**Background**

Mountain dairies ripen semi-hard cheese on wooden boards in tall cellar racks. Every wheel must be turned and washed with brine many times. By hand this is heavy, cold work, much of it on ladders. We need a self-propelled robot that takes a board from the rack, turns and brushes its three wheels, and puts the board back. We expect to build ten a year. It is a premium machine: reliability and hygiene come before price.

**Goals**

- Serve racks on both sides of an aisle, with boards lying 400 to 3,700 mm above the floor.
- Handle a loaded board of up to 40 kg.
- Turn and brush wheels of about 300 x 90 mm and 6.5 kg, whose diameters vary from 290 to 305 mm on one board.
- Carry at least 150 litres of brine, and keep used brine off the floor.
- Work up to 25 m from its wall socket.
- Let one person steer it by hand from cellar to cellar.
- Let the parts that touch or brush the cheese come off for washing without tools.

**Constraints**

- Boards: spruce, 1,050 x 305 x 25 mm, some 30 mm thick, lying across the aisle's direction. Their near ends face each other 1,820 mm apart. The last 50 mm of each board is free, with 50 mm clear above and below.
- Doorways between cellars: 2,000 mm wide, 3,400 mm high. Ceiling over the aisles: 5,200 mm.
- Floor: wet tiles, falling up to 2%. Ready to work, the robot may weigh 3.5 t at most.
- Supply: 400 V three-phase, 25 A.
- Air: cool, near saturation and salty. The machine is hosed down.
- People walk in the same aisles. Touching someone must stop the robot before it can crush them.

---

**What the cellar asks**

The racks fix the width. Board ends 1,820 mm apart put each one 910 mm from the aisle's middle, so nothing may stand out further. The height is a conflict: boards lie at 3,700 mm, but doorways are 3,400 mm high. The load is small, 40 kg, but it is handled high up on a machine of about 3 t. Brine decides the materials, and ten machines a year rule out moulds and castings of our own.

**Where the wheels are treated**

Turner and brushes could ride on the lift. Their gearmotors alone weigh 91 kg (six at 8 kg, three at 8 kg, one at 19 kg), and all of it would go up with every board. I keep them in the body and lift only the board.

The carriage brings the board to the treatment level. A slide grips the three wheels by their rims, draws them back 400 mm, turns them, and sets them 350 mm further on three spinning plates under the brushes. The slide then returns them without turning. A second turn would undo the first.

**Drawing a board from either side**

A telescopic fork under the board would carry 40 kg at 1,435 mm from the middle, or 560 N m. Instead a shuttle runs along a 1,680 mm beam, bites 38 mm of the board's end and slides the board across. It travels 745 mm either way from the middle, which brings its web to the board's end at 910 mm.

- Sliding at a friction of 0.5 takes 0.5 x 40 x 9.81 = 196 N. The 0.75 kW servo gives 700 N.
- A 600 N jaw holds 2 x 0.3 x 600 = 360 N.
- The board's top lies against a fixed jaw, 31 mm over the polyethylene supports, so a 30 mm board passes.

**A mast that passes the door**

With a board at 3,700 mm, carriage and buffer need rails up to 3,700 + 389 + 40 = 4,129 mm. A fixed mast therefore fails at the door. A telescopic mast would pass, but its second stage would move with every high board, while doors are passed seldom. I fold the mast rearward about pins 2,900 mm high. It stands 4,663 mm tall and folds to 3,069 mm.

Each column is two 60 x 120 x 8 stainless tubes side by side. The extractor's 1.4 kN peak acts 4,050 mm above the feet, and the crossbars share it between both columns. It bends each by about 11 mm, with the crossbars' own stiffness left out. A single tube of that section would give 56 mm.

Two self-locking 8 kN actuators fold it. Folded, their lever is 348 mm: 2 x 8,000 x 0.348 = 5,570 N m. The upper mast, estimated at 280 kg with its centre 0.9 m out, asks 2,470 N m. Upright, the lever is only 130 mm, or 2,080 N m, against about 750 N m from a loaded carriage.

The lift belts stay on while the mast folds. A roller on each lower column and one on a lever of the upper column keep them as long folded as upright.

**Lift**

Two 32 mm AT10 belts run outside the columns on one cross shaft. The carriage, estimated at 160 kg, asks (160 + 40) x 9.81 = 1.96 kN with its load. The drive gives 3.3 kN at 0.8 m/s, which is 2.64 kW from a 3 kW braked servo. Twelve 72 mm polyamide rollers guide the carriage on 60 x 90 x 10 angles. Eccentric studs take up what welding leaves.

**Turning and brushing**

Three stirrups are fixed. Three opposite ones each yield 20 mm on springs, so every wheel is held by its own pair of springs; 290 and 305 mm wheels need 15 mm of that. The wheels lie on the turning axis. Even one stirrup bar unbalanced would ask only about 15 N m of the turner's 150 N m.

The loaded slide weighs about 110 kg and asks some 150 N at 1 m/s², against the pusher's 380 N. Each plate has 25 N m and each brush 8 N m. A 100 N brush at 0.4 friction and 60 mm radius asks 2.4 N m. Plates and brushes each come off with one thumb screw.

**Standing and driving on wet tiles**

Three wheels always touch an uneven floor. One steered drive wheel stands under the tiller, and two load wheels stand beside the mast.

- Travel: 2% of slope and 2% of rolling resistance on 3,040 kg ask 1.2 kN. The hub motor's 290 N m on a 115 mm radius gives 2.5 kN.
- Steering: with 600 kg on the 75 mm tread, scrubbing takes 0.6 x 5,890 x 0.075 / 4 = 66 N m. The geared drive gives 300 N m.
- Load wheels: an estimated four fifths of 3,000 kg puts 1,200 kg on each, and they are rated for 1,800 kg.

An angle sensor reads the tiller and the steering motor follows it, so one person can guide the machine.

**Steel, salt and ten a year**

Frame, mast and covers are stainless 304. Basin, plates, cradle and brush beam, which live in brine, are 316, as are the lower column tubes and rails. Plates are laser-cut, but for the 25.4 mm soles under the mast, which are plasma-cut; covers are bent on the brake, tubes sawn, and pins and shafts turned. Flat parts serve both sides wherever they can simply be turned over. The brush head's guide bushes, the cable guides and the stirrup pads are acetal, and the fold bushes bronze.

**Power, leads and hoses**

A spring reel holds 28 m of cable. Drives and controller sit behind two gasketed doors. One energy chain feeds the carriage, and smaller ones feed shuttle and slide. The brine hose hangs in a loop to the moving brush head. Motors, reel, wheels, bearings, belts, tanks, sensors and most electrics are bought.

**Putting it together and keeping it running**

1. Weld the chassis; fit load wheels, steering and drive unit.
2. Fit reel, pump and deck, then the lower mast.
3. Fit basin, lift drive, slide, brush head and tanks.
4. Lower the carriage onto its rails, pin on the upper mast, and clamp the belts.
5. Add electrics, cabinet, tiller, covers and barrier.

Tanks slide out sideways, and each has a lid to scrub it through.

**Check against the brief**

- Board heights: met on a level floor, 333 to 4,221 mm. Missed where it falls 2% across the aisle: at 3,700 mm the mast leans 74 mm aside, and the jaws bite only 38 mm. The load wheels need 0.02 x 1,586 = 32 mm of levelling.
- Aisle: it fits, but the rack sensors stand 894 mm from the middle and leave only 16 mm a side. Whether guidance holds the robot that straight is to be tested.
- Doorway: met, 1,788 of 2,000 mm wide and 3,069 of 3,400 mm high folded. Ceiling: met, about 4,670 of 5,200 mm while folding.
- Payload: met by calculation, with 196 of 360 N at the jaw and 1.96 of 3.3 kN at the lift. Wheel spread: gripping met, brushing missed. The side brushes reach in to 145.7 mm from a plate's middle, but a 290 mm wheel's rim lies at 145 mm; they must be thicker or sprung. Board thickness: a flat 30 mm board passes with 1 mm to spare; warped ones are to be tested. Other cheese sizes need other stirrups.
- Brine: met, 1,025 x 488 x 400 mm inside is 200 l. Used brine: to be tested. The basin drains into a 100 l waste tank. That can fill before the brine runs out, so its level switch must stop the pump. Wet wheels can also drip on their way back to the board. The slide must hold them over the basin until they stop dripping; how long that takes is to be tested.
- Range: not shown. Two turns left on the drum and the run to the window take about 2 m of the 28 m of cable, and the 1 m to spare must cover the way down to the floor and up to the socket. The cable must be longer; the drum has room.
- Hand steering: provided, to be tried by users. Washing without tools: missed in part. Plates and brushes come off by hand, but the stirrups, which also touch the cheese, need a hex key. Their twelve M6 screws must become thumb screws; whether the taller heads stay clear as the cradle turns has to be worked out.
- Mass: about 3.0 of 3.5 t with brine, an estimate to be weighed.
- Slope: the motor is strong enough, but 1.2 kN on a wheel that carries 5.9 kN needs a friction of 0.2; grip on wet tiles is to be tested.
- Supply: an estimated 13.5 A of the 25 A, to be measured.
- Contact with people: missed in part. The body's sides, the middle of its rear, the carriage and a moving board have no contact switch. The first three need pressure-sensitive edges, no further out than the rack sensors, and the extractor a drive with safely limited force and speed. Whether a safe force still covers the 196 N of sliding, how fast the lift may run, and how fast the body may swing sideways on edges at most 44 mm deep, has to be worked out; each visit will take longer. Forward travel is to be tested: at 0.3 m/s and 0.59 m/s², which takes a friction of 0.3, the robot needs 76 mm, plus 45 mm for a 0.15 s delay. The front bumper gives 170 mm. Toward the tiller the flaps give only 50 mm, so speed there is held to 0.05 m/s.
- Salt, damp and hosing: to be tested. Frame and covers are stainless, but the wheels' hubs are cast iron, the fold actuators' rods chromed carbon steel and the belts' cords steel. Stainless or sealed ones must be ordered.
- Price: not costed.

Three points remain. Each lift belt goes up to 26 mm slack midway through folding, and guards must keep it on its wheels, which is to be tried. At the travel motor's peak pull the lower king-pin bearing sees about 22 kN, too close to its static rating of about 23 kN; the inverter must hold the motor to its rated 290 N m, which halves that. Each visit brushes only one face and the rim, so the faces alternate.

The model that follows doesn't have these changes yet. Next:

1. Draw and try the contact protection; it holds up release.
2. Draw the stirrups' hand fastening; it holds up release too.
3. Draw the levelling and the side brushes, and settle cable and torque limit, before release as well.
4. Time the dripping on the first robot, whose release needn't wait for it.

design.py (build123d, millimetres) builds the pieces and their assembly, and ends with product, the parts list, where each made piece names the folder of its shop programs. Its other words: bodies: what moves as one, the first standing still; joins: how the copies of a body hold; joints: a tree, each at 0 in the pose drawn; loops: pins that close a linkage; couples: gears, screws, belts and cables; rolls: how it runs on the floor; springs: their two ends; cables: drawn only; order: each copy with the way it comes from, and how far; show: about six seconds of the product at work; along: threaded on before the wire is fixed; carries: the load of its use; yearly: how many are made in a year; spec: the ratings, loads, sizes and flows of such a product; drives: what moves each axis; tools: tool points with their payload; tolerances: datums, sizes and fits that matter, by piece. Part 1 of 7:

FILE: design.py
"""Cheese-care robot with a folding mast: it draws a board from the rack, turns and brushes three wheels, and puts them back.

x runs across the aisle, y along it away from the tiller, z up. The datum is the floor under the middle of the rear face.
"""

import math
from contextlib import contextmanager
from functools import cache

from build123d import *


X, Y, Z = Vector(1, 0, 0), Vector(0, 1, 0), Vector(0, 0, 1)
SIDES = (-1, 1)
LOW = (Align.CENTER, Align.CENTER, Align.MIN)
HIGH = (Align.CENTER, Align.CENTER, Align.MAX)


def sin(degrees):
    return math.sin(math.radians(degrees))


def cos(degrees):
    return math.cos(math.radians(degrees))


def tan(degrees):
    return math.tan(math.radians(degrees))


def grid(us, vs):
    return [(u, v) for u in us for v in vs]


def square(half):
    return grid((-half, half), (-half, half))


def ring(pcd, count, first=45):
    return [(pcd / 2 * cos(first + 360 / count * k), pcd / 2 * sin(first + 360 / count * k)) for k in range(count)]


def at(point, way=Z, x=None):
    """A place whose z points along way."""
    return Plane(point, x_dir=x, z_dir=way).location


def on(place, points, z=0):
    """Points of a place's own plane, as places."""
    return [place * Pos(u, v, z) for u, v in points]


# ---- Stock and threads
SKIN, T3, T5, T6, T8, T10, T13, T16, T19, T25 = 1.9, 3.04, 4.76, 6.35, 7.94, 9.53, 12.7, 15.88, 19.05, 25.4
ACETAL = 6  # sheet
BEND = {SKIN: 2.5, T3: 4, T5: 6, T6: 10}  # inside radii
PITCH = {3: 0.5, 4: 0.7, 5: 0.8, 6: 1, 8: 1.25, 10: 1.5, 12: 1.75, 16: 2}
CLEAR = {3: 3.4, 4: 4.5, 5: 5.5, 6: 6.6, 8: 9, 10: 11, 12: 13.5, 16: 17.5}
PANEL_HOLE = 22.5  # IEC 60947-5-1 buttons
LEAD, TIGHT = 0.5, 0.02  # chamfer of shafts and bores; interference of a bearing's seat

# ---- Body
HALF, REAR_HALF, CORNER = 850, 570, 43  # half widths, and the angle of the corner faces
SIDE_Y = (HALF - REAR_HALF) * tan(CORNER)
BASE_Z, DECK, TOP = 34, 650, 1260
FLOOR, UNDER_DECK, FRAME_TOP = BASE_Z + T25, DECK - T13, TOP - 5
FRAME_X = HALF - SKIN - T6
WALL_Y = 546  # where the cabinet ends and the hood begins
WALL_BACK, WALL_FRONT = WALL_Y - T13, WALL_Y - T6  # the bulkhead's faces
ARCH, ARCH_Z, ARCH_Y = (-158, 263), 277, 380  # inside of the wheel arch
ARCH_TOP = ARCH_Z + T13
COVER_Z, COVER_TOP, CORNER_SEAM, SIDE_SEAM = 45, 636, 220, 508
WINDOW, WINDOW_SIZE = (-388, 472), (214, 164)
FLAP_Z, REAR_FLAP_X, REAR_FLAP, CORNER_FLAP_AT, CORNER_FLAP = 141, 425, 282, 185, 340
FLAP_AXIS, FLAP_FACE, FLAP_LIP, FLAP_SWING = 5, 26, (8, -98), 30  # the hinge line off the cover; from there, the flap's face and its lip, which meets the base plate after 50 of travel
FLAP_RECESS = -FLAP_LIP[1] * sin(FLAP_SWING) - FLAP_LIP[0] * cos(FLAP_SWING) - FLAP_AXIS  # of the base plate
FLAP_ROOM = (REAR_FLAP_X - REAR_FLAP / 2 - 2, CORNER_FLAP_AT + CORNER_FLAP / 2 + 2, FLAP_Z - 6)  # covers and frame are open behind the flaps: from, to and top
REAR_HINGES, CORNER_HINGES = (318, 532), (45, 185)
SHIELD_X, SHIELD_Y, SHIELD, SHIELD_SLOPE = 625, 1456, (72, 134), 22  # white shields on the hood, at the foot of each column: the outer edge, the front face, width and height
SHIELD_HOLDER, SHIELD_SCREWS = 60, grid((-54, -18), (40,))  # the height of the plate behind each

# ---- Chassis frame
MEMBER, MEMBER_WALL = (60, 120), 8  # rectangular tube: the rear and the front member stand on edge, the others lie flat
FLAT_TOP, EDGE_TOP = FLOOR + MEMBER[0], FLOOR + MEMBER[1]
REAR_MEMBER_Y, MID_MEMBER_Y, FRONT_MEMBER_Y = WALL_BACK - MEMBER[0], 1070, 1730  # their rear faces
SOLE_X, SOLE_Y, NOSE_Y, TONGUE = 498, 1360, 1830, (120, 2050)  # a thick sole bears each column, its load wheel and its outrigger; the floor's front edge; the width and end of the sole's tongue
FLOOR_BAR, FLOOR_BAR_X, FLOOR_BAR_Y = (120, 15), (558, 785), 300  # flat bars under the floor span the bay from which the tanks slide out
DRAINS = grid((-400, 400), (420, 800, 1240, 1680))
ROOF_RAIL, SHELF_POST_X = (40, 30), 70

# ---- Mast
MAST_X, MAST_Y, COLUMN, COLUMN_WALL = 690, 1600, 120, 8
MAST_TOP = 4650
MAST_MID, MAST_FRONT = MAST_Y + COLUMN / 2, MAST_Y + COLUMN
COLUMN_IN, COLUMN_OUT = MAST_X - COLUMN / 2, MAST_X + COLUMN / 2
BODY_END, FOOT_TOP = MAST_Y - T13, FLOOR + T19
FOLD_Y, FOLD_Z, FOLD, FOLD_GAP = 1680, 2900, 90, 0.25
FORK_IN, FOLD_SHIM = COLUMN_IN - T19 - T13, 3.2  # each fork has 3.35 of play a side; shims set the left one, and the right one floats
FOLD_FLAG, FOLD_SWITCH = (-40, 36, -165, 185), (-40, -147)  # from the fold's axis: a flag's middle, width, foot and top, and the switch that sees the mast upright
SWITCH_SCREWS = [(-14, 0), (14, 0)]
# As the mast folds, each lift belt's rear strand lies over a roller on the lower column, and a roller on a lever of the upper one swings out against its front strand.
# The belt's way is then as long folded as upright, and at most 26 shorter between
BELT_ROLLER, CATCH_AT, TAKE_UP_AT, LEVER_PAD_AT = (50, 30, 1.5, 10, 12), (-115, -130), (6, -150), (-10, 70)  # diameter, width, collar, thread and its length; places from the fold's axis
CROSSBAR, LAMP_BAR_Z, UPPER_BAR_Z, HEAD_BAR_Z = 80, 2520, 3380, 4350
CROSSBAR_HALF = COLUMN_IN - T16 - T13
END_PLATE, END_BOLTS = (90, 200), grid((-28, 28), (-75, 75))
TUBE_HOLE = 40  # screws in a column's rear face, from its middle
BRACKET_Z, BRACKET_BOLTS, BRACKET_EYE = (1905, 3205), grid((-TUBE_HOLE, TUBE_HOLE), (-30, 30)), (50, 22)
ACTUATOR_TUBE, ACTUATOR_EYE = 785, 25
GAS_X, GAS_Y, GAS_LUG, GAS_TUBE, GAS_EYE = 455, 1650, 25, 450, 13
TIE_Y, TIE_BOLT_Z, STRAP_Z, FLAG_Z = 1450, (1135, 1185), (900, 1800), 3437
FOOT_BOLTS = [(-50, -88), (-5, -88), (40, -88), (-90, -30), (-90, 30), (30, 90)]  # from the column's middle, outward and forward
FOOT_DOWELS, DOWEL_SEAT = [(-95, -85), (-95, 90)], 16
RAIL_X, RAIL_Y, RAIL, RAIL_Z = 673, MAST_FRONT + 90, (60, 90, 10), 150  # corner and section of the guide rail
BEACON_X, JUNCTION_X, DISTRIBUTOR_X = 418, -394, -525
LAMP, LAMP_CLIP_X, LAMP_SCREWS = (610, 80, 90), 182, [(-314, -25), (314, 25)]
BAR_CLIP_X, BAR_CLIP_Z = (-275, 0, 275, 550), LAMP_BAR_Z - 22
TROUGH_X, TROUGH_Y, TROUGH, TROUGH_Z = -795, 1485, (82, 60), (280, 2150)
CHAIN, CHAIN_Y, CHAIN_TOP, CHAIN_BRACKET_TOP = (70, 40), (1295, 1535), 2795, 2277
CHAIN_END, CHAIN_LOW = 2200, 1200  # its fixed and its moving end: the bow has room for 950 of lift down and 2950 up

# ---- Running gear
STEER_Y, STEER = 120, 92
DRIVE_WHEEL, DRIVE_TREAD = 230, 75
FORK_X, FORK_TOP = (-45, 55), 245
GUARD_Y, GUARD_Z, GUARD_SCREWS = -29, (16, 193), [(-29, 176), (29, 176)]
HUB_BOLTS, WHEEL_BOLTS, HOUSING_BOLTS = ring(145, 6, 0), ring(64, 5, 90), ring(144, 6, 0)
WHEEL_BRUSH = (-65, 65)  # from the axle: an earthing brush bears on the drive wheel's iron rim
HOUSING_Z, PIN_BEARING = (280, 400), (60, 95, 18)  # 6012-2RS
MODULE, WHEEL_TEETH, PINION_TEETH, GEAR_Z, GEAR_FACE, BACKLASH = 3, 70, 17, 406, 30, 0.2
PINION_Y = STEER_Y + MODULE * (WHEEL_TEETH + PINION_TEETH) / 2
STEER_SHELF_Z, MESH_SET, PIN_PILOT = 444, 4, (40, 10)  # slots set the gears' mesh after welding; the king pin's pilot in the fork
LOAD_X, LOAD_Y, LOAD_WHEEL, LOAD_TREAD, CHEEK_X = 792.75, 1520, 250, 80, 737.55
WHEEL_CHEEK = (-110, 27, 42)  # its rear, front and top, from the axle
WHEEL_BEARING = (25, 52, 15)  # 6205-2RS
KEEPER_BOLTS = [(-30, -18), (-30, 18)]
OUTRIGGER_X, OUTRIGGER, OUTRIGGER_Y = 616, (80, 40), (1790, 2720)
BUFFER, STOP = (40, 40), (20, 22)
BUFFER_Y, BUFFER_Z = OUTRIGGER_Y[0] + 140, FLOOR + OUTRIGGER[1] + T13
TILLER_Z, TILLER_DOWN, FOOT_DISC, FOOT_DISC_Z = 700, 75, 108, 664
STEM, STEM_REAR, STEM_Z, HEAD_Z = (48, 40), 22, (742, 1215), 1180
STEM_SCREW_Z, HEAD_SCREW_Z, FOOT_PIN_Z = (755, 950, 1154), (1191, 1206), 572.8
SWING, SWING_PIN, SLEEVE_Z, TILLER_BUSH = 65, 44, 580, (40, 44, 20)  # the tiller turns by itself, and the steering motor follows it
RETURN_PINS, RETURN_SPRING = [(28, 28), (3, 225)], (4, 26)  # from the pivot; wire and outside: 7 N/mm and 220 to 560 N give 7 N m upright and 17 N m lowered, where the tiller weighs 14
TILT_SWITCH_Z, TILT_SCREWS = 1040, [(0, -22), (0, 22)]

# ---- Cable reel
REEL_Y, REEL_Z, REEL_X, REEL_BOLTS = 300, 285, -640, ring(170, 4)
GUIDE_Y, GUIDE_X, GUIDE_Z, SHEAVE_X, SPOOL, SUPPLY_CABLE = 58, (-530, -246), (500, 444), -436, 46, 14
COLLAR_X, COLLAR = -312, (16.05, 28, 12)  # DIN 705, which ends the spool's travel

# ---- Cabinet and console
CABINET_Y, CABINET_HALF, CABINET_SIDE_Y = 180, 790, 255
DOOR_X, DOOR_Z, DOOR_Y, DOOR_DEPTH = (38, 767), (674, 1190), 160, 16
DOOR_SIZE, DOOR_MID = (DOOR_X[1] - DOOR_X[0], DOOR_Z[1] - DOOR_Z[0]), (sum(DOOR_X) / 2, sum(DOOR_Z) / 2)
DOOR_HINGE, DOOR_HINGE_Z, DOOR_OPEN = (759, 167.5), (750, 1114), 111
OPENING = (62, 715, 698, 1166)
DOOR_SEAL, DOOR_RIM, RIM_SEAM = (15, 12), (4, 10), 0.5  # a rim round each opening keeps water off, and sinks 3.9 into the shut door's foam, by a third
SEAL_LINE = (OPENING[1] - OPENING[0] + 19, OPENING[3] - OPENING[2] + 19, 20)  # width, height and radius of the middle line of both
CAM, CAM_RAMP = (38, 32, T5), (1, 22)  # a latch cam's reach, width and thickness, and the edge and slope of its ramps
LATCH_X, LATCH_Z, ISOLATOR = 82, (774, 1090), (-623, 1066)
CONSOLE_X, CONSOLE_Y, CONSOLE, CONSOLE_DEPTH = 331, 380, (548, 315), 150
GASKET, GASKET_SQUEEZED = 2, 1.6  # under and over the plinth
CONSOLE_FOOT = TOP + T13 + 2 * GASKET_SQUEEZED
CONSOLE_Z = CONSOLE_FOOT + CONSOLE[1] / 2
PANEL_AT, PANEL, BUTTONS_AT, STOP_AT = (-76, 8), (246, 254), [(147, 86), (147, 9), (147, -67)], (224, -66)
PANEL_SCREWS, CONSOLE_BOLTS, LID_SCREWS = grid((-116, 116), (-90, 90)), grid((-220, 220), (45, 105)), (-100, 100)
PLATE_Y, PLATE_Z, PLATE_HALF, DIN_Z = WALL_BACK - 25 - T5, (680, 1218), 780, 1105  # mounting plate
LID_LAP, LID_GAP, LID_SEAL = 22, 4, (8, 6)  # the lid laps the case, whose rim squeezes the foam by a third
PLATE_BOLTS = grid((-700, 0, 700), (PLATE_Z[0] + 13, PLATE_Z[1] - 13))
DIN_SCREW_X, DRIVE_Z, DRIVE_LUGS = (-690, -230, 230, 690), 870, (-125, 125)
DRIVES_X = {"Mains filter": (-670,), "Lift servo drive": (-570,), "Servo drive": (-470, -390), "Inverter": (-300, -210, -120, 120, 210, 300)}
DRIVE_UNITS = {"Mains filter": (60, 110), "Lift servo drive": (95, 220), "Servo drive": (60, 200), "Inverter": (72, 165)}  # width, depth
RAIL_UNITS_X = {"Circuit breaker": (-640,), "Supply breaker": (-580,), "Contactor": (-515, -455), "Branch breaker": (-395, -339, -283), "Power supply": (-185,), "Fuse block": (-80,), "Actuator contactor": (-18, 30), "Safety relay": (78,), "Controller": (235,), "Actuator driver": (403, 476), "Terminal strip": (580,), "Cabinet heater": (680,)}
RAIL_UNITS = {"Circuit breaker": (54, 90, 75), "Supply breaker": (54, 90, 75), "Branch breaker": (54, 90, 75), "Actuator contactor": (45, 90, 100), "Fuse block": (72, 90, 115), "Contactor": (55, 100, 105), "Power supply": (110, 125, 145), "Safety relay": (45, 100, 120), "Controller": (240, 125, 130), "Actuator driver": (70, 100, 110), "Terminal strip": (130, 60, 55), "Cabinet heater": (60, 90, 60)}
END_BRACKET = (10, 50, 35)
FOOT_SEAL, ROOF_SEAL, SEALANT, SHELL_Z = (9, 3), (12, 4.5), (8, 4), DECK + 2.4  # the shell squeezes the rubber by 20%, the roof the foam by 31%
MAINS_CLAMP, MAINS_X, MAINS_CLAMP_Z, MAINS_TOP = (12, 38), (-690, -660), 810, 1215  # cable and stand-off; the leads of the main switch
BOARD_PLUGS = [(-40, 0), (-20, 22), (0, 22), (20, 22), (40, 22)]  # the feed, and four outputs
BOARD_AT, BOARD, BOARD_HOLES = (560, 870), (110, 70), grid((-50, 50), (-30, 30))

# ---- Lift
SHAFT_Z, IDLER_Z, LIFT_PULLEY, LIFT_BELT, BELT_X = 300, 4550, 132, (32, 2), 778  # the pulley over its teeth; the belt's width and its back
BELT_TOOTH, BELT_PITCH, LIFT_TEETH = (7.3, 5, 2.5), 10, 42  # AT10: a tooth's root, tip and height; the pulley draws 420 of belt a turn
LIFT_GEAR_X, LIFT_GEAR, LIFT_BOLTS, FLANGE_BOLTS = 175, (150, 180), ring(150, 4), [(0, -72), (0, 72)]
PULLEY_WIDTH, LIFT_HUB, HUB_SCREW = 38, 105, 97
PULLEY_X, PULLEY_HUB_X = BELT_X - PULLEY_WIDTH / 2, COLUMN_OUT + 2
PULLEY_BORE, PULLEY_KEY, PULLEY_KEYWAY = 35, (10, 8, 40), 20.8  # DIN 6885
CARRIAGE_Y, CARRIAGE_Z, CARRIAGE_EDGE, ARM_X = RAIL_Y + 7, (1090, 1660), 735, 610
ROLLER, ROLLER_PLAY, ROLLER_END, ROLLER_ROOM = (72, 22, 8, 16, 24), 0.2, 45, 6  # diameter, width, collar, thread and its length. Eccentric studs set the play after welding; they are drawn centred
ROLLER_Z = (CARRIAGE_Z[0] + ROLLER_END, CARRIAGE_Z[1] - ROLLER_END)  # at each corner of the carriage, two rollers hold the rail's flange between them, and a third runs on its web
ROLLER_Y, ROLLER_SPAN, SIDE_ROLLER_X = RAIL_Y - RAIL[2] / 2, (RAIL[2] + ROLLER[0]) / 2 + ROLLER_PLAY, RAIL_X + ROLLER[0] / 2 + ROLLER_PLAY
NOTCH_X, NOTCH_Y = ARM_X + ROLLER[2] + ROLLER[1] + ROLLER[4] + ROLLER_ROOM, RAIL_Y + ROLLER[0] + ROLLER_ROOM  # plate and arm are cut back so that the front rollers come out
NOTCH_Z = (ROLLER_Z[0] + ROLLER[0] / 2 + ROLLER_ROOM, ROLLER_Z[1] - ROLLER[0] / 2 - ROLLER_ROOM)
CLAMP_Z, CLAMP_BOLTS, BELT_SQUEEZE = 1470, grid((-22, 22), (-20, 20)), 0.4  # spacers limit how far a clamp bites into its belt
CLAMP_PLATE, LIFT_BITE = 8, LIFT_BELT[1] - BELT_SQUEEZE  # the plate's crests press on the belt's back, and the teeth lie wholly in its grooves
CLAMP_BLOCK, TENSION_GAP, TENSION_OFF, EAR_X = 60, 40, 14, 826  # the tension bolt lies TENSION_OFF from the belt
TENSION_Z, TENSION_TRAVEL = CLAMP_Z - CLAMP_BLOCK - TENSION_GAP, 20
GUARD_PILLARS, PILLAR = [(-39, -70), (39, -70), (0, 88)], 60  # the first two keep a slack belt on its wheel, at the drive and at the idler
LIFT = (BUFFER_Z + BUFFER[1] - CARRIAGE_Z[0], MAST_TOP - BUFFER[1] - CARRIAGE_Z[1])

# ---- Sensor gantry
GANTRY_Y, GANTRY_Z, GANTRY_HALF, GANTRY_BOLT_X, GANTRY_TUBE = 2335, 1501, 680, 540, 40
GANTRY_POST_X, GANTRY_UNDER, BRACE = ARM_X + T13 / 2, GANTRY_Z - GANTRY_TUBE / 2, (25, 150, 250)  # a brace's width, its straight part and its length
FENDER_Z, FENDER_SCREW_Z = (1180, 1468), (1220, 1350)  # a white strip on each post keeps a skewed board off it
EYE_AT, EYE_Y, PHOTOCELL, EYE_STEM = (-114, 1567), GANTRY_Y + 8, (38, 74, 22), 20
EYE_BRACKET, EYE_ROOF, EYE_HOLDER, EYE_SCREWS = (-73, 34, 49), 42, (-44, 22), [(-33, -18), (-33, 18)]  # from that middle: the bracket's sides and top, and the holder's sides

# ---- Board extractor
BOARD_Y, CHEESE_BOARD = MAST_MID + 400, (1050, 305, 25)
CHEESE, CHEESE_X = (300, 90), (-320, 0, 320)
BEAM_HALF, BEAM, BEAM_LIP, BEAM_Z, SUPPORT = 840, 200, 58, (1120, 1245), (40, 20)
BOARD_Z = BEAM_Z[1] + SUPPORT[1] + 6  # a gripper holds the board's end above the supports, so that boards to 31 thick pass; the board is drawn straight
SUPPORT_Y, SUPPORT_SCREW_X, SUPPORT_RAMP = 134, (-780, -390, 0, 390, 780), 30
BOARD_EYE, CARRIAGE_BOX = (790, -130, 1190), (1860, 1222)  # a sensor at each end of the beam finds a board's edge and end as the lift passes it; their distributor
GUIDE_HEIGHT, GUIDE_BLOCK, BLOCK_SCREWS = 30, 70, grid((-18, 18), (-16, 16))
RAIL_PITCH = 60  # of the holes in a size 20 profile rail
SHUTTLE_WEB, JAW_TIP, GRIPPER_X, GRIP, SHUTTLE_BLOCK = 165, 203, 135, 30, 40
GRIPPER_CASE, GRIPPER_DRIVE, CLAMP_CASE = 70, (42, 95), 36
GRIP_RESERVE, CLAMP_RESERVE, TAKE_UP = 5, 20, 10  # stroke left for a thin board and a small wheel; slots that tighten belts and chain
SMALL_CHAIN, SMALL_BEND, CHAIN_TAB, CHAIN_ANGLE, CHAIN_PLAY = (30, 22), 38, 20, (22, 3, 44), 0.5  # energy chains of shuttle and slide; the end bracket of all three
TAB_SCREWS, ANGLE_SCREWS = grid((CHAIN_TAB / 2,), (-8, 8)), grid((-12, 12), (13,))
SHUTTLE_CHAIN, SHUTTLE_CHAIN_Y, BEAM_WAY = (-760, -20, -720), -74, (70, -55)  # its bow, its fixed and its moving end; where its lead comes up
SHUTTLE_X, SHUTTLE_Z = -CHEESE_BOARD[0] / 2 - SHUTTLE_WEB, BEAM_Z[0] + T5 + GUIDE_HEIGHT
EXTRACT = 1435  # sets the board's near end 910 from the middle of the aisle, clear of handles and rack sensors
SHUTTLE_END = SHUTTLE_X + EXTRACT
EXTRACTOR_RAIL = 2 * (SHUTTLE_END + SHUTTLE_BLOCK + GUIDE_BLOCK / 2)
PULLEY_TEETH, PULLEY, BELT = 20, 61.8, (25, 2)  # T10: the pulley draws 200 of belt a turn, on a pitch diameter of 63.66; its size over the teeth; the belt's width and its back
BELT_OFF, PULLEY_HALF, PULLEY_FLANGE = 34.5, 805, 15.5  # the belt's middle from the wall that carries its pulleys; a flange's outside from that middle
LEAF, LEAF_TIP, LEAF_SCREWS, LEAF_BITE = (10, 0.5), 28, [(-66, 0), (-54, 0)], 0.3  # an earthing spring bears on the flange of the extractor's pulley: its section, and its tip and screws from the axis
EXTRACTOR_BELT_Y, EXTRACTOR_PULLEY_Z = BEAM / 2 - T5 - BELT_OFF, SHUTTLE_Z + T6 + BELT[1] + PULLEY / 2
BELT_SCREWS, CYLINDER_SCREWS, MOTOR_SCREWS = grid((-14, 14), (-18, 18)), square(18), ring(70, 4)

# ---- Pusher, turner and brushes
TO_TURNER, TO_PLATES, RELEASE = 400, 350, 15
PLATES_Y, TURNER_Z = BOARD_Y - TO_TURNER - TO_PLATES, 760
CHEESE_Z = TURNER_Z - CHEESE[1] / 2  # the underside of a wheel in the stirrups
PLATE_TOP, PLATE_RIB = CHEESE_Z - 4, (60, 8)
PUSH = (-RELEASE, TO_TURNER + TO_PLATES + RELEASE)  # at either end the slide goes on by RELEASE, so that the fixed stirrups' lips let go of wheels set on the middle of plate or board
BEARER_X, BEARER, BEARER_TOP, BEARER_END, POST_Y = 583, 50, 690, 1722, (PLATES_Y, 1500)
BEARER_IN, BEARER_OUT = BEARER_X - BEARER / 2, BEARER_X + BEARER / 2
SLIDE_Z, SLIDE_BLOCKS, SLIDE_Y = BEARER_TOP + GUIDE_HEIGHT, (-600, -410), (-635, -375)
PUSHER_RAIL_Y = (PLATES_Y + PUSH[0] + SLIDE_BLOCKS[0] - GUIDE_BLOCK / 2, PLATES_Y + PUSH[1] + SLIDE_BLOCKS[1] + GUIDE_BLOCK / 2)
PUSHER_RAIL = PUSHER_RAIL_Y[1] - PUSHER_RAIL_Y[0]
PUSHER_PULLEY_Y, PUSHER_PULLEY_Z, PUSHER_BELT_X = (600, 1545), SLIDE_Z + T13 + BELT[1] + PULLEY / 2, -BEARER_OUT - T6 - BELT_OFF
SLIDE_ARM_X, CRADLE_X, TURNER_FLANGE_X, SPROCKET_X = 577, 521, 508, 531
SPROCKET, SPROCKET_TEETH, ROLLER_CHAIN = 49, 10, (17, 12)  # ISO 606 08B-1, 15 teeth: inside the chain, the teeth from the hub's end, and the chain over its pins and plates
TURNER_MOTOR_AT, TURNER_BOLTS = (-500, 800), ring(100, 4)
PILLOW, PILLOW_BOLTS = (55, 22), [(-35.5, 0), (35.5, 0)]  # KFL004
BAR, BAR_Y, CLAMP_X, CLAMP_OPEN, PAD, PAD_VEE, PAD_SCREWS = 30, 182, 502, 30, (120, 40), 15, (-35, 35)
PAD_BACK, STIRRUP, LIP = BAR_Y - T3, 86, 3.2  # the lips reach round the wheel's edges
FLOAT, SLEEVE, GUIDE_PINS = 20, (10, 12), (150, 190)  # each moving stirrup yields so far on two sleeves in bushes; two dowels guide each end of their bar
MOVING_BAR_Y = BAR_Y + FLOAT
SPRING, SPRING_X, SPRING_POCKET = (2, 20, 7), (-13, 13), (21, 23)  # wire, outside, working coils: 57 free and 3.4 N/mm, so a pair presses its wheel with 95 to 230 N
SLIDE_CHAIN, SLIDE_ANGLE_Y = (725, 1150, 827), -505  # its bow, its fixed and its moving end
SLIDE_CHAIN_X, TRAY_Z = BEARER_OUT + 1 + CHAIN_PLAY + SMALL_CHAIN[0] / 2, SLIDE_Z - SMALL_CHAIN[1] - 2 * SMALL_BEND
BASIN_Y, BASIN_Z, BASIN_RIM, BASIN_SCREW_Y, DRAIN = (960, 1880), 496, (716, 600), (1020, 1400, 1650), (420, 1005)  # its rims: rear and sides, front
BASIN_FALL, BASIN_LANDING, DRAIN_BORE = 2, 70, 50  # the floor falls to the rear, but lies level on the plate beam
PLATE_BEAM_Z = BASIN_Z - T3 - T16
WORM_SHAFT, WORM_PIN = 50, 36
HEAD_Z0, HEAD_Y, HEAD_HALF, HEAD_FLANGE = 1100, (1062, 1345), 760, 50
SKIRT_X, SKIRT_Y, SKIRT_Z = 525, (1010, 1470), (925, 1010)  # lower edges of the skirt's back and wings: lowered, they end in the basin and just over the cradle
FEED, FEED_TOUCH = 220, 200  # the whole stroke, and where the brushes meet a wheel in the stirrups
DISC_AT, SIDE_AT, NOZZLE_AT = (-45, -35), (116, -145), (45, -95)  # from a cheese's middle
FEED_X, FEED_POST_Y, FEED_CYLINDER_Y, SHELF_Z, POST_TOP, BUSH_SCREWS = 710, 1165, 1280, 400, 1225, ring(66, 3, 90)
FEED_CASE, FEED_DRIVE = 450, (66, 62, 190)  # its motor's offset, diameter and length
HEAD_BOX_AT = (-570, 1230)
TANK_Y, TANK_HEIGHT, BRINE_X, WASTE_X, BRINE_MOUTH = (565, 1065), 412, (-790, 247), (257, 785), (100, 680)
FILLER, TANK_LID = (850, 360), (640, 800, 200)  # a hose coupling in each tank's end, and a lid to scrub it through
COCK_Y, COCK_Z, HOOD_RIB, HOOD_RIB_Y = 1000, 32, 30, (600, 1000)
PUMP_AT, PUMP_SCREWS = (560, 300), grid((-70, 70), (-45, 45))
APRON_Y, APRON_SCREW_X = 1795, (-450, 0, 450)
BARRIER_Y, BARRIER_HALF, BARRIER_TOP, BARRIER_TUBE = 2700, 832, 2092, 40
SILL_Z = FLOOR + OUTRIGGER[1]
MID_RAIL_Z = (SILL_Z + BARRIER_TOP) / 2
PANE, PANE_THICK, PANE_SCREWS, SILL_BOLTS = (1660, 985), 5, grid((-812, 812), (-400, 0, 400)), (-22, 22)
PANE_STOP_AT, CRUSH_SLEEVE = (650, -150), 16
FRONT_BUMPER, BUMPER_SCREW_X, BUMPER_LEAD_X = (1660, 250, 80), (-760, -250, 250, 760), -700  # it gives 170; on a wet floor the robot stops within 130
BUMPER_Z = FLOOR + OUTRIGGER[1] / 2  # of its screws; nothing of it hangs below the outriggers
STOP_LEAD, STOP_LEAD_X = (6, 6), -530  # cable and stand-off of the lead to the barrier
FLAP_SENSOR, SENSOR_PROUD, SENSOR_GAP = (-37, -56), 8, 2  # out and up from the hinge line. It sees the flap's flag at rest, and loses it when the flap is pushed 4 degrees, lifted or torn off


def rear(x, z):
    """A place on the outside of the rear face."""
    return at((x, 0, z), -Y, X)


def corner(s, along, z):
    """A place on the outside of a corner face, along it from the rear face."""
    return at((s * (REAR_HALF + along * cos(CORNER)), along * sin(CORNER), z), (s * sin(CORNER), -cos(CORNER), 0), (cos(CORNER), s * sin(CORNER), 0))


def flank(s, y, z):
    """A place on the outside of a side."""
    return at((s * HALF, y, z), X * s, Y * s)


def rear_bend(s, inset=0):
    return s * (REAR_HALF - inset * tan(CORNER / 2)), inset


def side_bend(s, inset=0):
    return s * (HALF - inset), SIDE_Y + inset * tan(45 - CORNER / 2)


def plan(place):
    return place.position.X, place.position.Y


def flap_line(s, at_corner):
    """The middle of a flap's hinge line; y is up and z outward."""
    return (corner(s, CORNER_FLAP_AT, FLAP_Z) if at_corner else rear(s * REAR_FLAP_X, FLAP_Z)) * Pos(0, 0, FLAP_AXIS)


# ---- Screws of the covers
SCREW_ROWS = (622, 314)
REAR_SCREWS = {s: [*[rear(s * x, SCREW_ROWS[0]) for x in (25, 321, 553)], rear(s * 25, SCREW_ROWS[1]), *[corner(s, CORNER_SEAM - 24, z) for z in SCREW_ROWS]] for s in SIDES}
REAR_SCREWS[-1].append(rear(-192, 82))
CORNER_SCREWS = {s: [corner(s, CORNER_SEAM + 24, z) for z in SCREW_ROWS] for s in SIDES}
CORNER_SIDE_SCREWS = [(SIDE_SEAM - 20, z) for z in (*SCREW_ROWS, 90)]
LOWER_SCREWS = [*grid((SIDE_SEAM + 19, 1105), (90, SCREW_ROWS[0])), (1560, SCREW_ROWS[0]), (1560, 250)]
UPPER_SCREWS = grid((570, 1170, 1560), (690, 1205))
HOOD_SCREWS = grid((600, 1050, 1420), (1240,))
CABINET_SCREWS = grid((515,), (720, 1190))
HANDLE_SCREWS, RACK_SENSOR_AT, RACK_SENSOR_SCREWS = grid((625,), (690, 790)), (700, 180), [(0, -40), (0, 40)]
DECK_BOLTS = grid((-815, 815), (320, 460))
ROOF_WAY, TILLER_WAY_Z = (150, 250), 800
DECK_WAYS, WALL_WAYS = [(-720, 400), (60, 420), (720, 400)], [*grid((-740, 740), (760, 1000)), (-810, 530), (810, 530), (100, 540), (400, 540)]


# ======== Outlines and features
def outline(*corners):
    """A face through corners (u, v), or (u, v, radius) where one is rounded."""
    points, runs = [Vector(c[0], c[1]) for c in corners], []
    for k, c in enumerate(corners):
        p, radius = points[k], c[2] if len(c) > 2 else 0
        back, ahead = (points[k - 1] - p).normalized(), (points[(k + 1) % len(points)] - p).normalized()
        half = back.get_angle(ahead) / 2
        runs.append((p + back * (radius / tan(half)), p + (back + ahead).normalized() * (radius / sin(half) - radius), p + ahead * (radius / tan(half))) if radius else (p,))
    edges = []
    for run, following in zip(runs, runs[1:] + runs[:1]):
        edges += [Edge.make_three_point_arc(*run)] if len(run) > 1 else []
        edges += [Edge.make_line(run[-1], following[0])] if (run[-1] - following[0]).length > 1e-6 else []
    face = Face(Wire(edges))
    return face if face.normal_at().Z > 0 else Face(Wire([e.reversed() for e in edges[::-1]]))


def span(u0, u1, v0, v1, radius=0):
    return outline((u0, v0, radius), (u1, v0, radius), (u1, v1, radius), (u0, v1, radius))


def folded(thick, *corners):
    """The section of a bent sheet: one face runs through corners, and the metal lies to its left."""
    points = [Vector(*c) for c in corners]
    ways = [(b - a).normalized() for a, b in zip(points, points[1:])]
    near, far = [], []
    for p, before, after in zip(points, ways[:1] + ways, ways + ways[-1:]):
        turn, q = before.cross(after).Z, p + Z.cross(before + after) * (thick / (1 + before.dot(after)))
        bent = abs(turn) > 1e-6
        near.append((p.X, p.Y, bent * (BEND[thick] + thick * (turn > 0))))
        far.append((q.X, q.Y, bent * (BEND[thick] + thick * (turn < 0))))
    return outline(*near, *far[::-1])


def hollow(width, height, wall):
    """The section of a rectangular tube."""
    with BuildSketch() as section:
        RectangleRounded(width, height, wall + 1)
        RectangleRounded(width - 2 * wall, height - 2 * wall, 1, mode=Mode.SUBTRACT)
    return section.sketch


def stepped(*steps, lead=LEAD):
    """One wall of a turned piece, as (radius, z): steps are (diameter, from, to); a positive lead breaks outer corners, a negative one the mouths of a bore."""
    points = []
    for k, (d, z0, z1) in enumerate(steps):
        first = k == 0 or (d - steps[k - 1][0]) * lead > 4 * lead * lead
        last = k == len(steps) - 1 or (d - steps[k + 1][0]) * lead > 4 * lead * lead
        points += [(d / 2 - lead, z0), (d / 2, z0 + abs(lead))] if first and lead else [(d / 2, z0)]
        points += [(d / 2, z1 - abs(lead)), (d / 2 - lead, z1)] if last and lead else [(d / 2, z1)]
    return points


def half_section(outside, bore=None, lead=LEAD):
    """Half the section of a turned piece, ready to be revolved about z."""
    wall = stepped(*outside, lead=lead)
    inner = stepped(*bore, lead=-lead) if bore else [(0, wall[0][1]), (0, wall[-1][1])]
    return Plane.XZ * outline(*wall, *inner[::-1])


def holes(points, d):
    """Round holes in the sketch at hand."""
    with Locations(*points):
        Circle(d / 2, mode=Mode.SUBTRACT)


def drill(places, d, depth):
    """Holes in the piece at hand, down from places."""
    with Locations(*places):
        Cylinder(d / 2, depth, align=HIGH, mode=Mode.SUBTRACT)


def tap(places, d, depth):
    """Blind threads with the core hole three pitches deeper."""
    drill(places, d, depth)
    drill(places, round(d - PITCH[d], 1), depth + 3 * PITCH[d])


def block(x0, x1, y0, y1, z0, z1, mode=Mode.ADD):
    with Locations((x0, y0, z0)):
        Box(x1 - x0, y1 - y0, z1 - z0, align=Align.MIN, mode=mode)


def rod(place, d, length, mode=Mode.ADD):
    with Locations(place):
        Cylinder(d / 2, length, align=LOW, mode=mode)


def pan(width, height, depth, thick):
    """A tray on z = 0 with four flanges, whose corners are relieved by one bend radius; the welds that shut them are not drawn"""
    edge = BEND[thick] + thick + 0.5
    with BuildPart() as tray:
        for plane, a, b in ((Plane.XZ, width / 2, height / 2), (Plane.YZ, height / 2, width / 2)):
            extrude(plane * folded(thick, (-a, depth), (-a, 0), (a, 0), (a, depth)), amount=b - edge, both=True)
            for s in SIDES:
                extrude(plane * span(s * (a - thick), s * a, edge + 1, depth), amount=b - thick - 0.3, both=True)
    return tray.part


def flap_room(s, start=FLAP_ROOM[0]):
    """Cuts the opening behind one side's flaps out of the piece at hand."""
    end = corner(s, FLAP_ROOM[1], 0)
    corners = [(s * start, -10), rear_bend(s, -10), plan(end * Pos(0, 0, 10)), plan(end * Pos(0, 0, -20)), rear_bend(s, 20), (s * start, 20)]
    extrude(outline(*corners), amount=FLAP_ROOM[2], mode=Mode.SUBTRACT)


def gear_face(teeth):
    """An involute spur wheel, 20 degrees, with a tooth on +x."""
    pitch = MODULE * teeth / 2
    base, tip, root = pitch * cos(20), pitch + MODULE, pitch - 1.25 * MODULE

    def flank_point(r, turn, hand):
        lean = math.acos(min(base / r, 1))
        angle = turn + hand * ((math.pi * MODULE / 2 - BACKLASH) / (2 * pitch) + tan(20) - math.radians(20) - math.tan(lean) + lean)
        return Vector(r * math.cos(angle), r * math.sin(angle))

    start, edges = max(base, root), []
    radii = [start + (tip - start) * (k / 4) ** 1.5 for k in range(5)]
    for k in range(teeth):
        turn, step = 2 * math.pi * k / teeth, 2 * math.pi / teeth
        up, down = [flank_point(r, turn, -1) for r in radii], [flank_point(r, turn, 1) for r in radii[::-1]]
        edges += [Edge.make_line(flank_point(root, turn, -1), up[0])] if root < start else []
        edges += [Edge.make_spline(up), Edge.make_three_point_arc(up[-1], (tip * math.cos(turn), tip * math.sin(turn)), down[0]), Edge.make_spline(down)]
        edges += [Edge.make_line(down[-1], flank_point(root, turn, 1))] if root < start else []
        edges.append(Edge.make_line(flank_point(root, turn, 1), flank_point(root, turn + step, -1)))
    return Face(Wire(edges))


def rail_screws(length):
    count = int(length / RAIL_PITCH + 0.5)
    return [((k - (count - 1) / 2) * RAIL_PITCH, 0) for k in range(count)]


# ======== Chassis: a TIG-welded frame of tubes, with a sheet floor and bulkhead, under a bolted deck
def foot_points(points, sides=SIDES):
    return [(s * (MAST_X + u), MAST_MID + v) for s in sides for u, v in points]


def make_base_plate():
    def edge(s):
        end = corner(s, FLAP_ROOM[1], 0)
        recess = [(s * FLAP_ROOM[0], SKIN), (s * FLAP_ROOM[0], FLAP_RECESS, 2), (*rear_bend(s, FLAP_RECESS), 3), (*plan(end * Pos(0, 0, -FLAP_RECESS)), 2), plan(end * Pos(0, 0, -SKIN))]
        return [*recess, (*side_bend(s, SKIN), 12), (s * (HALF - SKIN), SOLE_Y), (s * SOLE_X, SOLE_Y), (s * SOLE_X, NOSE_Y)]

    with BuildPart() as p:
        with BuildSketch():
            add(outline((ARCH[0], SKIN), (ARCH[0], ARCH_Y), (ARCH[1], ARCH_Y), (ARCH[1], SKIN), *edge(1), *edge(-1)[::-1]))
            holes([(PUMP_AT[0] + u, PUMP_AT[1] + v) for u, v in PUMP_SCREWS] + [(x, APRON_Y + 18) for x in APRON_SCREW_X], 6)
            holes(DRAINS, 24)
        extrude(amount=-T8)
    return p.part


def make_mast_sole():
    inner, outer, end = OUTRIGGER_X - TONGUE[0] / 2, OUTRIGGER_X + TONGUE[0] / 2, TONGUE[1]
    with BuildPart() as p:
        with BuildSketch():
            add(outline((SOLE_X, SOLE_Y), (HALF - SKIN, SOLE_Y), (HALF - SKIN, 1700, 20), (outer, NOSE_Y, 20), (outer, end, 20), (inner, end, 20), (inner, NOSE_Y, 20), (SOLE_X, NOSE_Y)))
            with Locations((LOAD_X, LOAD_Y)):
                RectangleRounded(LOAD_TREAD + 4.5, 232, 3, mode=Mode.SUBTRACT)
            holes(foot_points(FOOT_BOLTS, [1]), 16)
            holes(foot_points(FOOT_DOWELS, [1]), 11.98)
        extrude(amount=T25 / 2, both=True)
    return p.part


def make_floor_bar():
    with BuildPart() as p:
        block(-FLOOR_BAR[0] / 2, FLOOR_BAR[0] / 2, FLOOR_BAR_Y, SOLE_Y, -FLOOR_BAR[1], 0)
    return p.part


def frame_tube(width, height, wall, length):
    """Along x, with a vent in its top."""
    with BuildPart() as p:
        extrude(Plane.YZ * hollow(width, height, wall), amount=length / 2, both=True)
        drill([Pos(0, 0, height / 2)], 6, wall + 1)
    return p.part


def make_cross_member():
    return frame_tube(*MEMBER, MEMBER_WALL, 2 * FRAME_X)


def make_side_member():
    return frame_tube(*MEMBER, MEMBER_WALL, FRONT_MEMBER_Y - MID_MEMBER_Y - MEMBER[1])


def make_front_member():
    return frame_tube(*MEMBER, MEMBER_WALL, 2 * BEARER_IN)


def make_member_cap():
    with BuildPart() as p:
        with BuildSketch(Plane.YZ):
            RectangleRounded(MEMBER[0] - MEMBER_WALL, MEMBER[1] - MEMBER_WALL, 5)
        extrude(amount=T5)
    return p.part


def make_waist_rail():
    return frame_tube(BEARER, BEARER, 6, 2 * FRAME_X)


def make_roof_rail():
    return frame_tube(*ROOF_RAIL, 3, 2 * FRAME_X)


def make_shelf_post():
    return frame_tube(BEARER, BEARER, 4, STEER_SHELF_Z - EDGE_TOP)


def make_rear_frame():
    ends = {s: plan(corner(s, 376, 0) * Pos(0, 0, -SKIN)) for s in SIDES}
    with BuildPart() as p:
        extrude(Plane.XY.offset(FLOOR) * folded(T6, ends[-1], rear_bend(-1, SKIN), rear_bend(1, SKIN), ends[1]), amount=UNDER_DECK - FLOOR)
        with BuildSketch(Plane.XZ):
            add(span(ARCH[0] - T13, ARCH[1] + T13, 0, ARCH_TOP))
            add(span(60, 510, 340, 590, 25))
            add(span(-205, -60, 340, 590, 25))
            with Locations(WINDOW):
                RectangleRounded(WINDOW_SIZE[0] + 20, WINDOW_SIZE[1] + 20, 25)
            with Locations((-201, 145)):
                SlotOverall(34, 30)
        extrude(amount=-20, mode=Mode.SUBTRACT)
        drill([h for s in SIDES for h in REAR_SCREWS[s] + CORNER_SCREWS[s]], 6, 10)
        flap_room(-1)
        flap_room(1, ARCH[1])
    return p.part


def make_side_frame():
    tank_door = [(TANK_Y[0] - 10, FLOOR), (TANK_Y[0] - 10, 505, 20), (MID_MEMBER_Y, 505, 20), (MID_MEMBER_Y, FLOOR)]
    back, front, top = LOAD_Y + WHEEL_CHEEK[0] - 2, LOAD_Y + WHEEL_CHEEK[1] + 2, LOAD_WHEEL / 2 + WHEEL_CHEEK[2]
    cheek_seat = [(back, FLOOR), (back + 48, top, 3), (front, top, 3), (front, FLOOR)]  # the outer wheel cheek bears on its top
    with BuildPart() as p:
        with BuildSketch(Plane.YZ):
            add(outline((275, FLOOR), *tank_door, *cheek_seat, (BODY_END, FLOOR), (BODY_END, FRAME_TOP, 5), (490, FRAME_TOP, 5), (490, UNDER_DECK), (275, UNDER_DECK)))
            for window in ((320, 465, 110, 580), (1135, 1360, FLAT_TOP + 20, SHELF_Z - 50), (595, 1120, 670, 1180), (1220, 1530, 700, 1180)):
                add(span(*window, 25), mode=Mode.SUBTRACT)
            holes(CORNER_SIDE_SCREWS + LOWER_SCREWS + UPPER_SCREWS + HOOD_SCREWS + CABINET_SCREWS, 6)
        extrude(amount=T6)
    return p.part


def make_bulkhead():
    with BuildPart() as p:
        with BuildSketch(Plane.XZ):
            add(span(-FRAME_X, FRAME_X, FLOOR, FRAME_TOP))
            holes(WALL_WAYS, 44)
            holes(PLATE_BOLTS, 6)
        extrude(amount=T6)
    return p.part


def make_arch_side():
    with BuildPart() as p:  # leads the drive wheel's load into the rear member
        with BuildSketch(Plane.YZ):
            add(outline((0, FLOOR), (REAR_MEMBER_Y, FLOOR), (REAR_MEMBER_Y, EDGE_TOP), (ARCH_Y + T13, ARCH_Z), (0, ARCH_Z)))
        extrude(amount=T13)
    return p.part


def make_arch_front():
    with BuildPart() as p:
        with BuildSketch(Plane.XZ):
            add(span(*ARCH, FLOOR, ARCH_Z))
        extrude(amount=-T13)
    return p.part


def make_arch_roof():
    with BuildPart() as p:
        with BuildSketch():
            add(span(ARCH[0] - T13, ARCH[1] + T13, -STEER_Y, ARCH_Y + T13 - STEER_Y))
            Circle(110.4 / 2, mode=Mode.SUBTRACT)
            holes(HOUSING_BOLTS, 10)
            holes([(ROOF_WAY[0], ROOF_WAY[1] - STEER_Y)], 50)
            holes([(u, PINION_Y - STEER_Y + v) for u, v in TURNER_BOLTS], 16)  # for the driver
        extrude(amount=T13)
    return p.part


def make_deck():
    def edge(s):
        corners = [(*rear_bend(1, -3), 15), (CABINET_HALF - 32, CABINET_Y - 3, 15), (CABINET_HALF + 2, CABINET_Y - 3, 6), (HALF + 2, CABINET_SIDE_Y - 2, 6), (HALF + 2, 489, 3), (FRAME_X - 0.5, 489, 0), (FRAME_X - 0.5, WALL_BACK - 0.5, 0)]
        return [(s * x, y, r) for x, y, r in corners]

    with BuildSketch() as arc:  # its ends stop the tiller's pin
        Circle(SWING_PIN + 6.5)
        Circle(SWING_PIN - 6.5, mode=Mode.SUBTRACT)
        add(outline((0, 6 / sin(SWING)), (-100, 6 / sin(SWING) - 100 / tan(SWING)), (0, -200), (100, 6 / sin(SWING) - 100 / tan(SWING))), mode=Mode.INTERSECT)
    with BuildPart() as p:
        with BuildSketch():
            add(outline(*edge(1), *edge(-1)[::-1]))
            add(Pos(0, STEER_Y) * arc.sketch, mode=Mode.SUBTRACT)
            holes([(0, STEER_Y)], 60.2)
            holes(DECK_BOLTS, CLEAR[10])
            holes(DECK_WAYS, 50)
        extrude(amount=T13)
    return p.part


def make_deck_ledger():
    with BuildPart() as p:
        with BuildSketch():
            RectangleRounded(2 * (FRAME_X - DECK_BOLTS[-1][0]), 180, 3)
            holes([(0, -70), (0, 70)], 10)
        extrude(amount=-T13)
    return p.part


def make_wheel_cheek():
    (back, front, top), foot = WHEEL_CHEEK, FLOOR - LOAD_WHEEL / 2
    with BuildPart() as p:
        with BuildSketch(Plane.YZ):
            add(outline((back, foot), (front, foot), (front, top, 12), (-60, top, 25)))
            Circle(WHEEL_BEARING[0] / 2, mode=Mode.SUBTRACT)
            holes(KEEPER_BOLTS, 8)
        extrude(amount=T13)
    return p.part


def make_outrigger():
    length = OUTRIGGER_Y[1] - OUTRIGGER_Y[0]
    with BuildPart() as p:
        extrude(Plane.XZ * hollow(*OUTRIGGER, 4), amount=-length)
        drill([Pos(u, BARRIER_Y - OUTRIGGER_Y[0], OUTRIGGER[1] / 2) for u in SILL_BOLTS], CRUSH_SLEEVE, OUTRIGGER[1])
    return p.part


def make_buffer_pad():
    with BuildPart() as p:
        with BuildSketch():
            RectangleRounded(50, 50, 5)
            holes([(0, 0)], 8)
        extrude(amount=-T13)
    return p.part


def make_bumper_rail():
    with BuildPart() as p:
        with BuildSketch(Plane.XZ):
            RectangleRounded(FRONT_BUMPER[0], OUTRIGGER[1], 5)
            holes(grid(BUMPER_SCREW_X, (0,)), 8)  # wide, for the bought bumper's pitch
            holes([(BUMPER_LEAD_X, 0)], 16)
        extrude(amount=-T13)
    return p.part


def pusher_stops():
    return PUSHER_RAIL_Y[0] - STOP[0] / 2, PUSHER_RAIL_Y[1] + STOP[0] / 2


def make_bearer():
    with BuildPart() as p:
        extrude(Plane.XZ.offset(-WALL_FRONT) * hollow(BEARER, BEARER, 6), amount=WALL_FRONT - BEARER_END)
        drill([Pos(0, sum(PUSHER_RAIL_Y) / 2 + u, BEARER / 2) for u, _ in rail_screws(PUSHER_RAIL)], 5, 7)
        drill([Pos(0, y, BEARER / 2) for y in pusher_stops()], 6, 7)
        drill([at((BEARER / 2, y, 0), X) for y in BASIN_SCREW_Y], 6, BEARER)
    return p.part


def make_bearer_post():
    with BuildPart() as p:
        extrude(hollow(BEARER, BEARER, 4), amount=BEARER_TOP - BEARER - FLOOR)
        drill([at((0, -BEARER / 2, 20), -Y)], 6, 5)  # vent
    return p.part


def plate_drive_holes():
    return [(x + u, v) for x in CHEESE_X for u, v in MOTOR_SCREWS]


def make_plate_beam():
    with BuildPart() as p:
        with BuildSketch():
            RectangleRounded(2 * BEARER_IN, 130, 10)
            holes([(x, 0) for x in CHEESE_X], 34)
            holes(plate_drive_holes(), CLEAR[6])
        extrude(amount=T16)
    return p.part


def make_feed_shelf():
    with BuildPart() as p:
        with BuildSketch():
            add(span(BEARER_OUT - FEED_X, FRAME_X - FEED_X, FEED_POST_Y - 40, PLATES_Y + BEARER / 2, 5))
            holes([(0, FEED_POST_Y)], CLEAR[10])
            holes([(u, FEED_CYLINDER_Y + v) for u, v in CYLINDER_SCREWS], CLEAR[5])
        extrude(amount=T13 / 2, both=True)
    return p.part


def make_post_bracket():
    with BuildPart() as p:
        with BuildSketch():
            add(outline((-25, -25, 20), (FRAME_X - FEED_X, -40), (FRAME_X - FEED_X, 40), (-25, 25, 20)))
            holes([(0, 0)], CLEAR[10])
        extrude(amount=T13)
    return p.part


def make_top_tie():
    with BuildPart() as p:
        extrude(Plane.YZ * hollow(60, 40, 3), amount=FRAME_X, both=True)
        drill([at((0, 0, -20), -Z)], 6, 4)  # vent
    return p.part


def make_tie_stub():
    with BuildPart() as p:
        extrude(Plane.XZ * hollow(60, 40, 3), amount=BODY_END - TIE_Y - 30)
        drill([at((0, -34, -20), -Z)], 6, 4)  # vent
    return p.part


def make_tie_plate():
    with BuildPart() as p:
        with BuildSketch(Plane.XZ):
            add(span(-56, 56, TIE_BOLT_Z[0] - 20, FRAME_TOP, 5))
            holes(grid((-TUBE_HOLE, TUBE_HOLE), TIE_BOLT_Z), CLEAR[8])
        extrude(amount=T13)
    return p.part


def make_lift_drive_plate():
    foot, member, top = FLOOR - SHAFT_Z, FRONT_MEMBER_Y - MAST_MID, EDGE_TOP - SHAFT_Z
    with BuildPart() as p:
        with BuildSketch(Plane.YZ):
            add(outline((-120, foot), (member, foot), (member, top), (120, top), (85, 85, 20), (-85, 85, 20)))
            Circle(104 / 2, mode=Mode.SUBTRACT)  # wide, like the bolt holes: the gear unit lines up on its shafts before it is bolted tight
            holes(LIFT_BOLTS, 14)
        extrude(amount=-T13)
    return p.part


def make_reel_plate():
    foot, member, top, wall = FLOOR - REEL_Z, REAR_MEMBER_Y - REEL_Y, EDGE_TOP - REEL_Z, WALL_BACK - REEL_Y
    with BuildPart() as p:
        with BuildSketch(Plane.YZ):
            add(outline((-110, foot), (member, foot), (member, top), (wall, top), (wall, 105), (-110, 105, 30)))
            holes([(0, 0)], 40)
            holes(REEL_BOLTS, CLEAR[10])
        extrude(amount=-T13)
    return p.part


def make_guide_bracket():
    with BuildPart() as p:
        with BuildSketch(Plane.YZ):
            add(outline((SKIN + T6, GUIDE_Z[1] - 25), (GUIDE_Y + 22, GUIDE_Z[1] - 25, 15), (GUIDE_Y + 22, GUIDE_Z[0] + 25, 15), (SKIN + T6, GUIDE_Z[0] + 25)))
            holes([(GUIDE_Y, z) for z in GUIDE_Z], CLEAR[8])
        extrude(amount=T6)
    return p.part

def make_steering_shelf():
    with BuildPart() as p:
        with BuildSketch():
            add(outline((-60, -55, 20), (60, -55, 20), (110, WALL_BACK - PINION_Y), (-110, WALL_BACK - PINION_Y)))
            SlotCenterToCenter(MESH_SET, 50.3, rotation=90, mode=Mode.SUBTRACT)
            with Locations(*TURNER_BOLTS):
                SlotCenterToCenter(MESH_SET, CLEAR[8], rotation=90, mode=Mode.SUBTRACT)
        extrude(amount=T13)
    return p.part


def pulley_post():
    return outline((-42, BEARER_TOP - BEARER + 10 - PUSHER_PULLEY_Z), (42, BEARER_TOP - BEARER + 10 - PUSHER_PULLEY_Z), (42, 42, 12), (-42, 42, 12))


def make_pusher_motor_plate():
    with BuildPart() as p:
        with BuildSketch(Plane.YZ):
            add(pulley_post())
            Circle(50.3 / 2, mode=Mode.SUBTRACT)
            holes(MOTOR_SCREWS, CLEAR[6])
        extrude(amount=-T6)
    return p.part


def make_pusher_idler_plate():
    with BuildPart() as p:
        with BuildSketch(Plane.YZ):
            add(pulley_post())
            with Locations((TAKE_UP / 2, 0)):
                SlotCenterToCenter(TAKE_UP, CLEAR[10], mode=Mode.SUBTRACT)
        extrude(amount=-T6)
    return p.part


def make_chain_tray():
    """Hangs under the right bearer, about its chain's fixed end."""
    inner, outer, top = BEARER_OUT - 11 - SLIDE_CHAIN_X, SMALL_CHAIN[0] / 2 + T3 + BEND[T3] + 1, BEARER_TOP - BEARER - TRAY_Z
    with BuildPart() as p:
        extrude(Plane.YZ.offset(CHAIN_TAB + 10) * folded(T3, (-outer, top), (-outer, -T3), (-inner, -T3), (-inner, top)), amount=SLIDE_CHAIN[0] - SLIDE_CHAIN[1] - CHAIN_TAB - 50)
        drill(on(Pos(), TAB_SCREWS), 5, T3)
    return p.part


# ======== Load wheels
AXLE_LENGTH = 2 * (LOAD_X - CHEEK_X)


def make_wheel_axle():
    with BuildPart() as p:
        revolve(half_section([(24.98, -13, -6.6), (19, -6.6, 0), (24.98, 0, AXLE_LENGTH)]), Axis.Z)
    return p.part


def make_axle_keeper():
    with BuildPart() as p:
        with BuildSketch(Plane.YZ):
            add(span(-46, -9.6, -32, 32, 3))
            holes(KEEPER_BOLTS, CLEAR[8])
        extrude(amount=T6)
    return p.part


# ======== Steering head and tiller
SEAT_Z = (HOUSING_Z[0] + 12, HOUSING_Z[1])  # the lower bearing's underside, the upper one's top
PIN_KEY, PIN_KEY_Z, PIN_KEY_FLOOR, WHEEL_KEYWAY, PINION_KEYWAY = (14, 9, 45), 428, 19.5, 28.8, 12.8  # DIN 6885


def make_king_pin():
    with BuildPart() as p:
        revolve(half_section([(PIN_PILOT[0], FORK_TOP - PIN_PILOT[1], FORK_TOP), (70, FORK_TOP, SEAT_Z[0]), (PIN_BEARING[0] + TIGHT, SEAT_Z[0], SEAT_Z[1] - 1), (49.95, SEAT_Z[1] - 1, 462)]), Axis.Z)
        with BuildSketch(Plane.YZ.offset(PIN_KEY_FLOOR)):
            with Locations((0, PIN_KEY_Z)):
                SlotOverall(PIN_KEY[2], PIN_KEY[0], rotation=90)
        extrude(amount=10, mode=Mode.SUBTRACT)
    return p.part


def make_king_pin_housing():
    seat, width = PIN_BEARING[1] - TIGHT, PIN_BEARING[2]
    low, high = HOUSING_Z
    with BuildPart() as p:
        bore = [(seat, low, SEAT_Z[0] + width), (85, SEAT_Z[0] + width, high - width), (seat, high - width, high)]
        revolve(half_section([(110, low, ARCH_TOP), (170, ARCH_TOP, ARCH_TOP + 14), (116, ARCH_TOP + 14, high)], bore), Axis.Z)
        drill(on(Pos(0, 0, ARCH_TOP + 14), HOUSING_BOLTS), CLEAR[10], 14)
    return p.part


GEAR_HUB, PINION_HUB = (HOUSING_Z[1] - GEAR_Z, GEAR_FACE + 20), (-18, GEAR_FACE + 2)


def gear_blank(teeth):
    """Its outside and its bore, as (radius, z)."""
    tips = MODULE * (teeth + 2)
    if teeth == WHEEL_TEETH:
        return stepped((70, GEAR_HUB[0], 0), (tips, 0, GEAR_FACE), (80, GEAR_FACE, GEAR_HUB[1]), lead=0), stepped((50, *GEAR_HUB), lead=-LEAD)
    return stepped((40, PINION_HUB[0], 0), (tips, 0, PINION_HUB[1]), lead=0), stepped((20, *PINION_HUB), lead=-LEAD)


def spur_gear(teeth, face):
    outside, bore = gear_blank(teeth)
    root = MODULE * (teeth - 2.5) / 2
    with BuildPart() as p:
        extrude(gear_face(teeth), amount=face)
        revolve(Plane.XZ * outline(*[(min(r, root - 0.5), z) for r, z in outside], (0, outside[-1][1]), (0, outside[0][1])), Axis.Z)
        revolve(Plane.XZ * outline(*bore, (0, bore[-1][1]), (0, bore[0][1])), Axis.Z, mode=Mode.SUBTRACT)
    return p.part


def make_steering_wheel():
    with BuildPart() as p:
        add(spur_gear(WHEEL_TEETH, GEAR_FACE))
        block(0, WHEEL_KEYWAY, -PIN_KEY[0] / 2, PIN_KEY[0] / 2, *GEAR_HUB, Mode.SUBTRACT)
        drill([at((0, -40, GEAR_FACE + 10), -Y)], 10, 20)
    return p.part


def make_steering_pinion():
    with BuildPart() as p:
        add(spur_gear(PINION_TEETH, PINION_HUB[1]))
        block(0, PINION_KEYWAY, -3, 3, *PINION_HUB, Mode.SUBTRACT)
        drill([at((0, 20, -9), Y)], 6, 15)
    return p.part


def make_fork_top():
    with BuildPart() as p:
        with BuildSketch():
            add(span(*FORK_X, GUARD_Y + T3 - STEER_Y, 95, 2))
            holes([(0, 0)], PIN_PILOT[0] + 0.2)
        extrude(amount=-T13)
    return p.part


def make_fork_leg():
    top = FORK_TOP - T13 - DRIVE_WHEEL / 2
    with BuildPart() as p:
        with BuildSketch(Plane.YZ):
            add(outline((GUARD_Y + T3 + T6 - STEER_Y, top), (GUARD_Y + T3 + T6 - STEER_Y, 30), (-80, -88, 50), (95, -88, 50), (95, top)))
            Circle(100.3 / 2, mode=Mode.SUBTRACT)
            holes([*HUB_BOLTS, WHEEL_BRUSH], 8)
        extrude(amount=-T13)
    return p.part


def make_fork_nose():
    with BuildPart() as p:
        with BuildSketch(Plane.XZ):
            add(span(*FORK_X, 150, FORK_TOP - T13, 2))
            holes(GUARD_SCREWS, 6)
        extrude(amount=-T6)
    return p.part


def make_wheel_guard():
    with BuildPart() as p:
        extrude(Plane.XY.offset(GUARD_Z[0]) * folded(T3, (-96, 90), (-96, 47), (-49, 0), (166, 0), (210, 44), (210, 90)), amount=GUARD_Z[1] - GUARD_Z[0])
        drill([rear(*h) for h in GUARD_SCREWS], CLEAR[6], T3)
    return p.part


def make_tiller_sleeve():
    with BuildPart() as p:
        revolve(half_section([(60, SLEEVE_Z, DECK)], [(TILLER_BUSH[1] - TIGHT, SLEEVE_Z, DECK)]), Axis.Z)
    return p.part


def make_tiller_foot():
    with BuildPart() as p:
        revolve(half_section([(TILLER_BUSH[0] - 0.2, SLEEVE_Z - 20, DECK + 2), (FOOT_DISC, DECK + 2, FOOT_DISC_Z)], lead=1), Axis.Z)
        drill([at((20, 0, FOOT_PIN_Z), X)], 10, 40)
        drill([Pos(0, -SWING_PIN, FOOT_DISC_Z)], 11.98, 12)
    return p.part
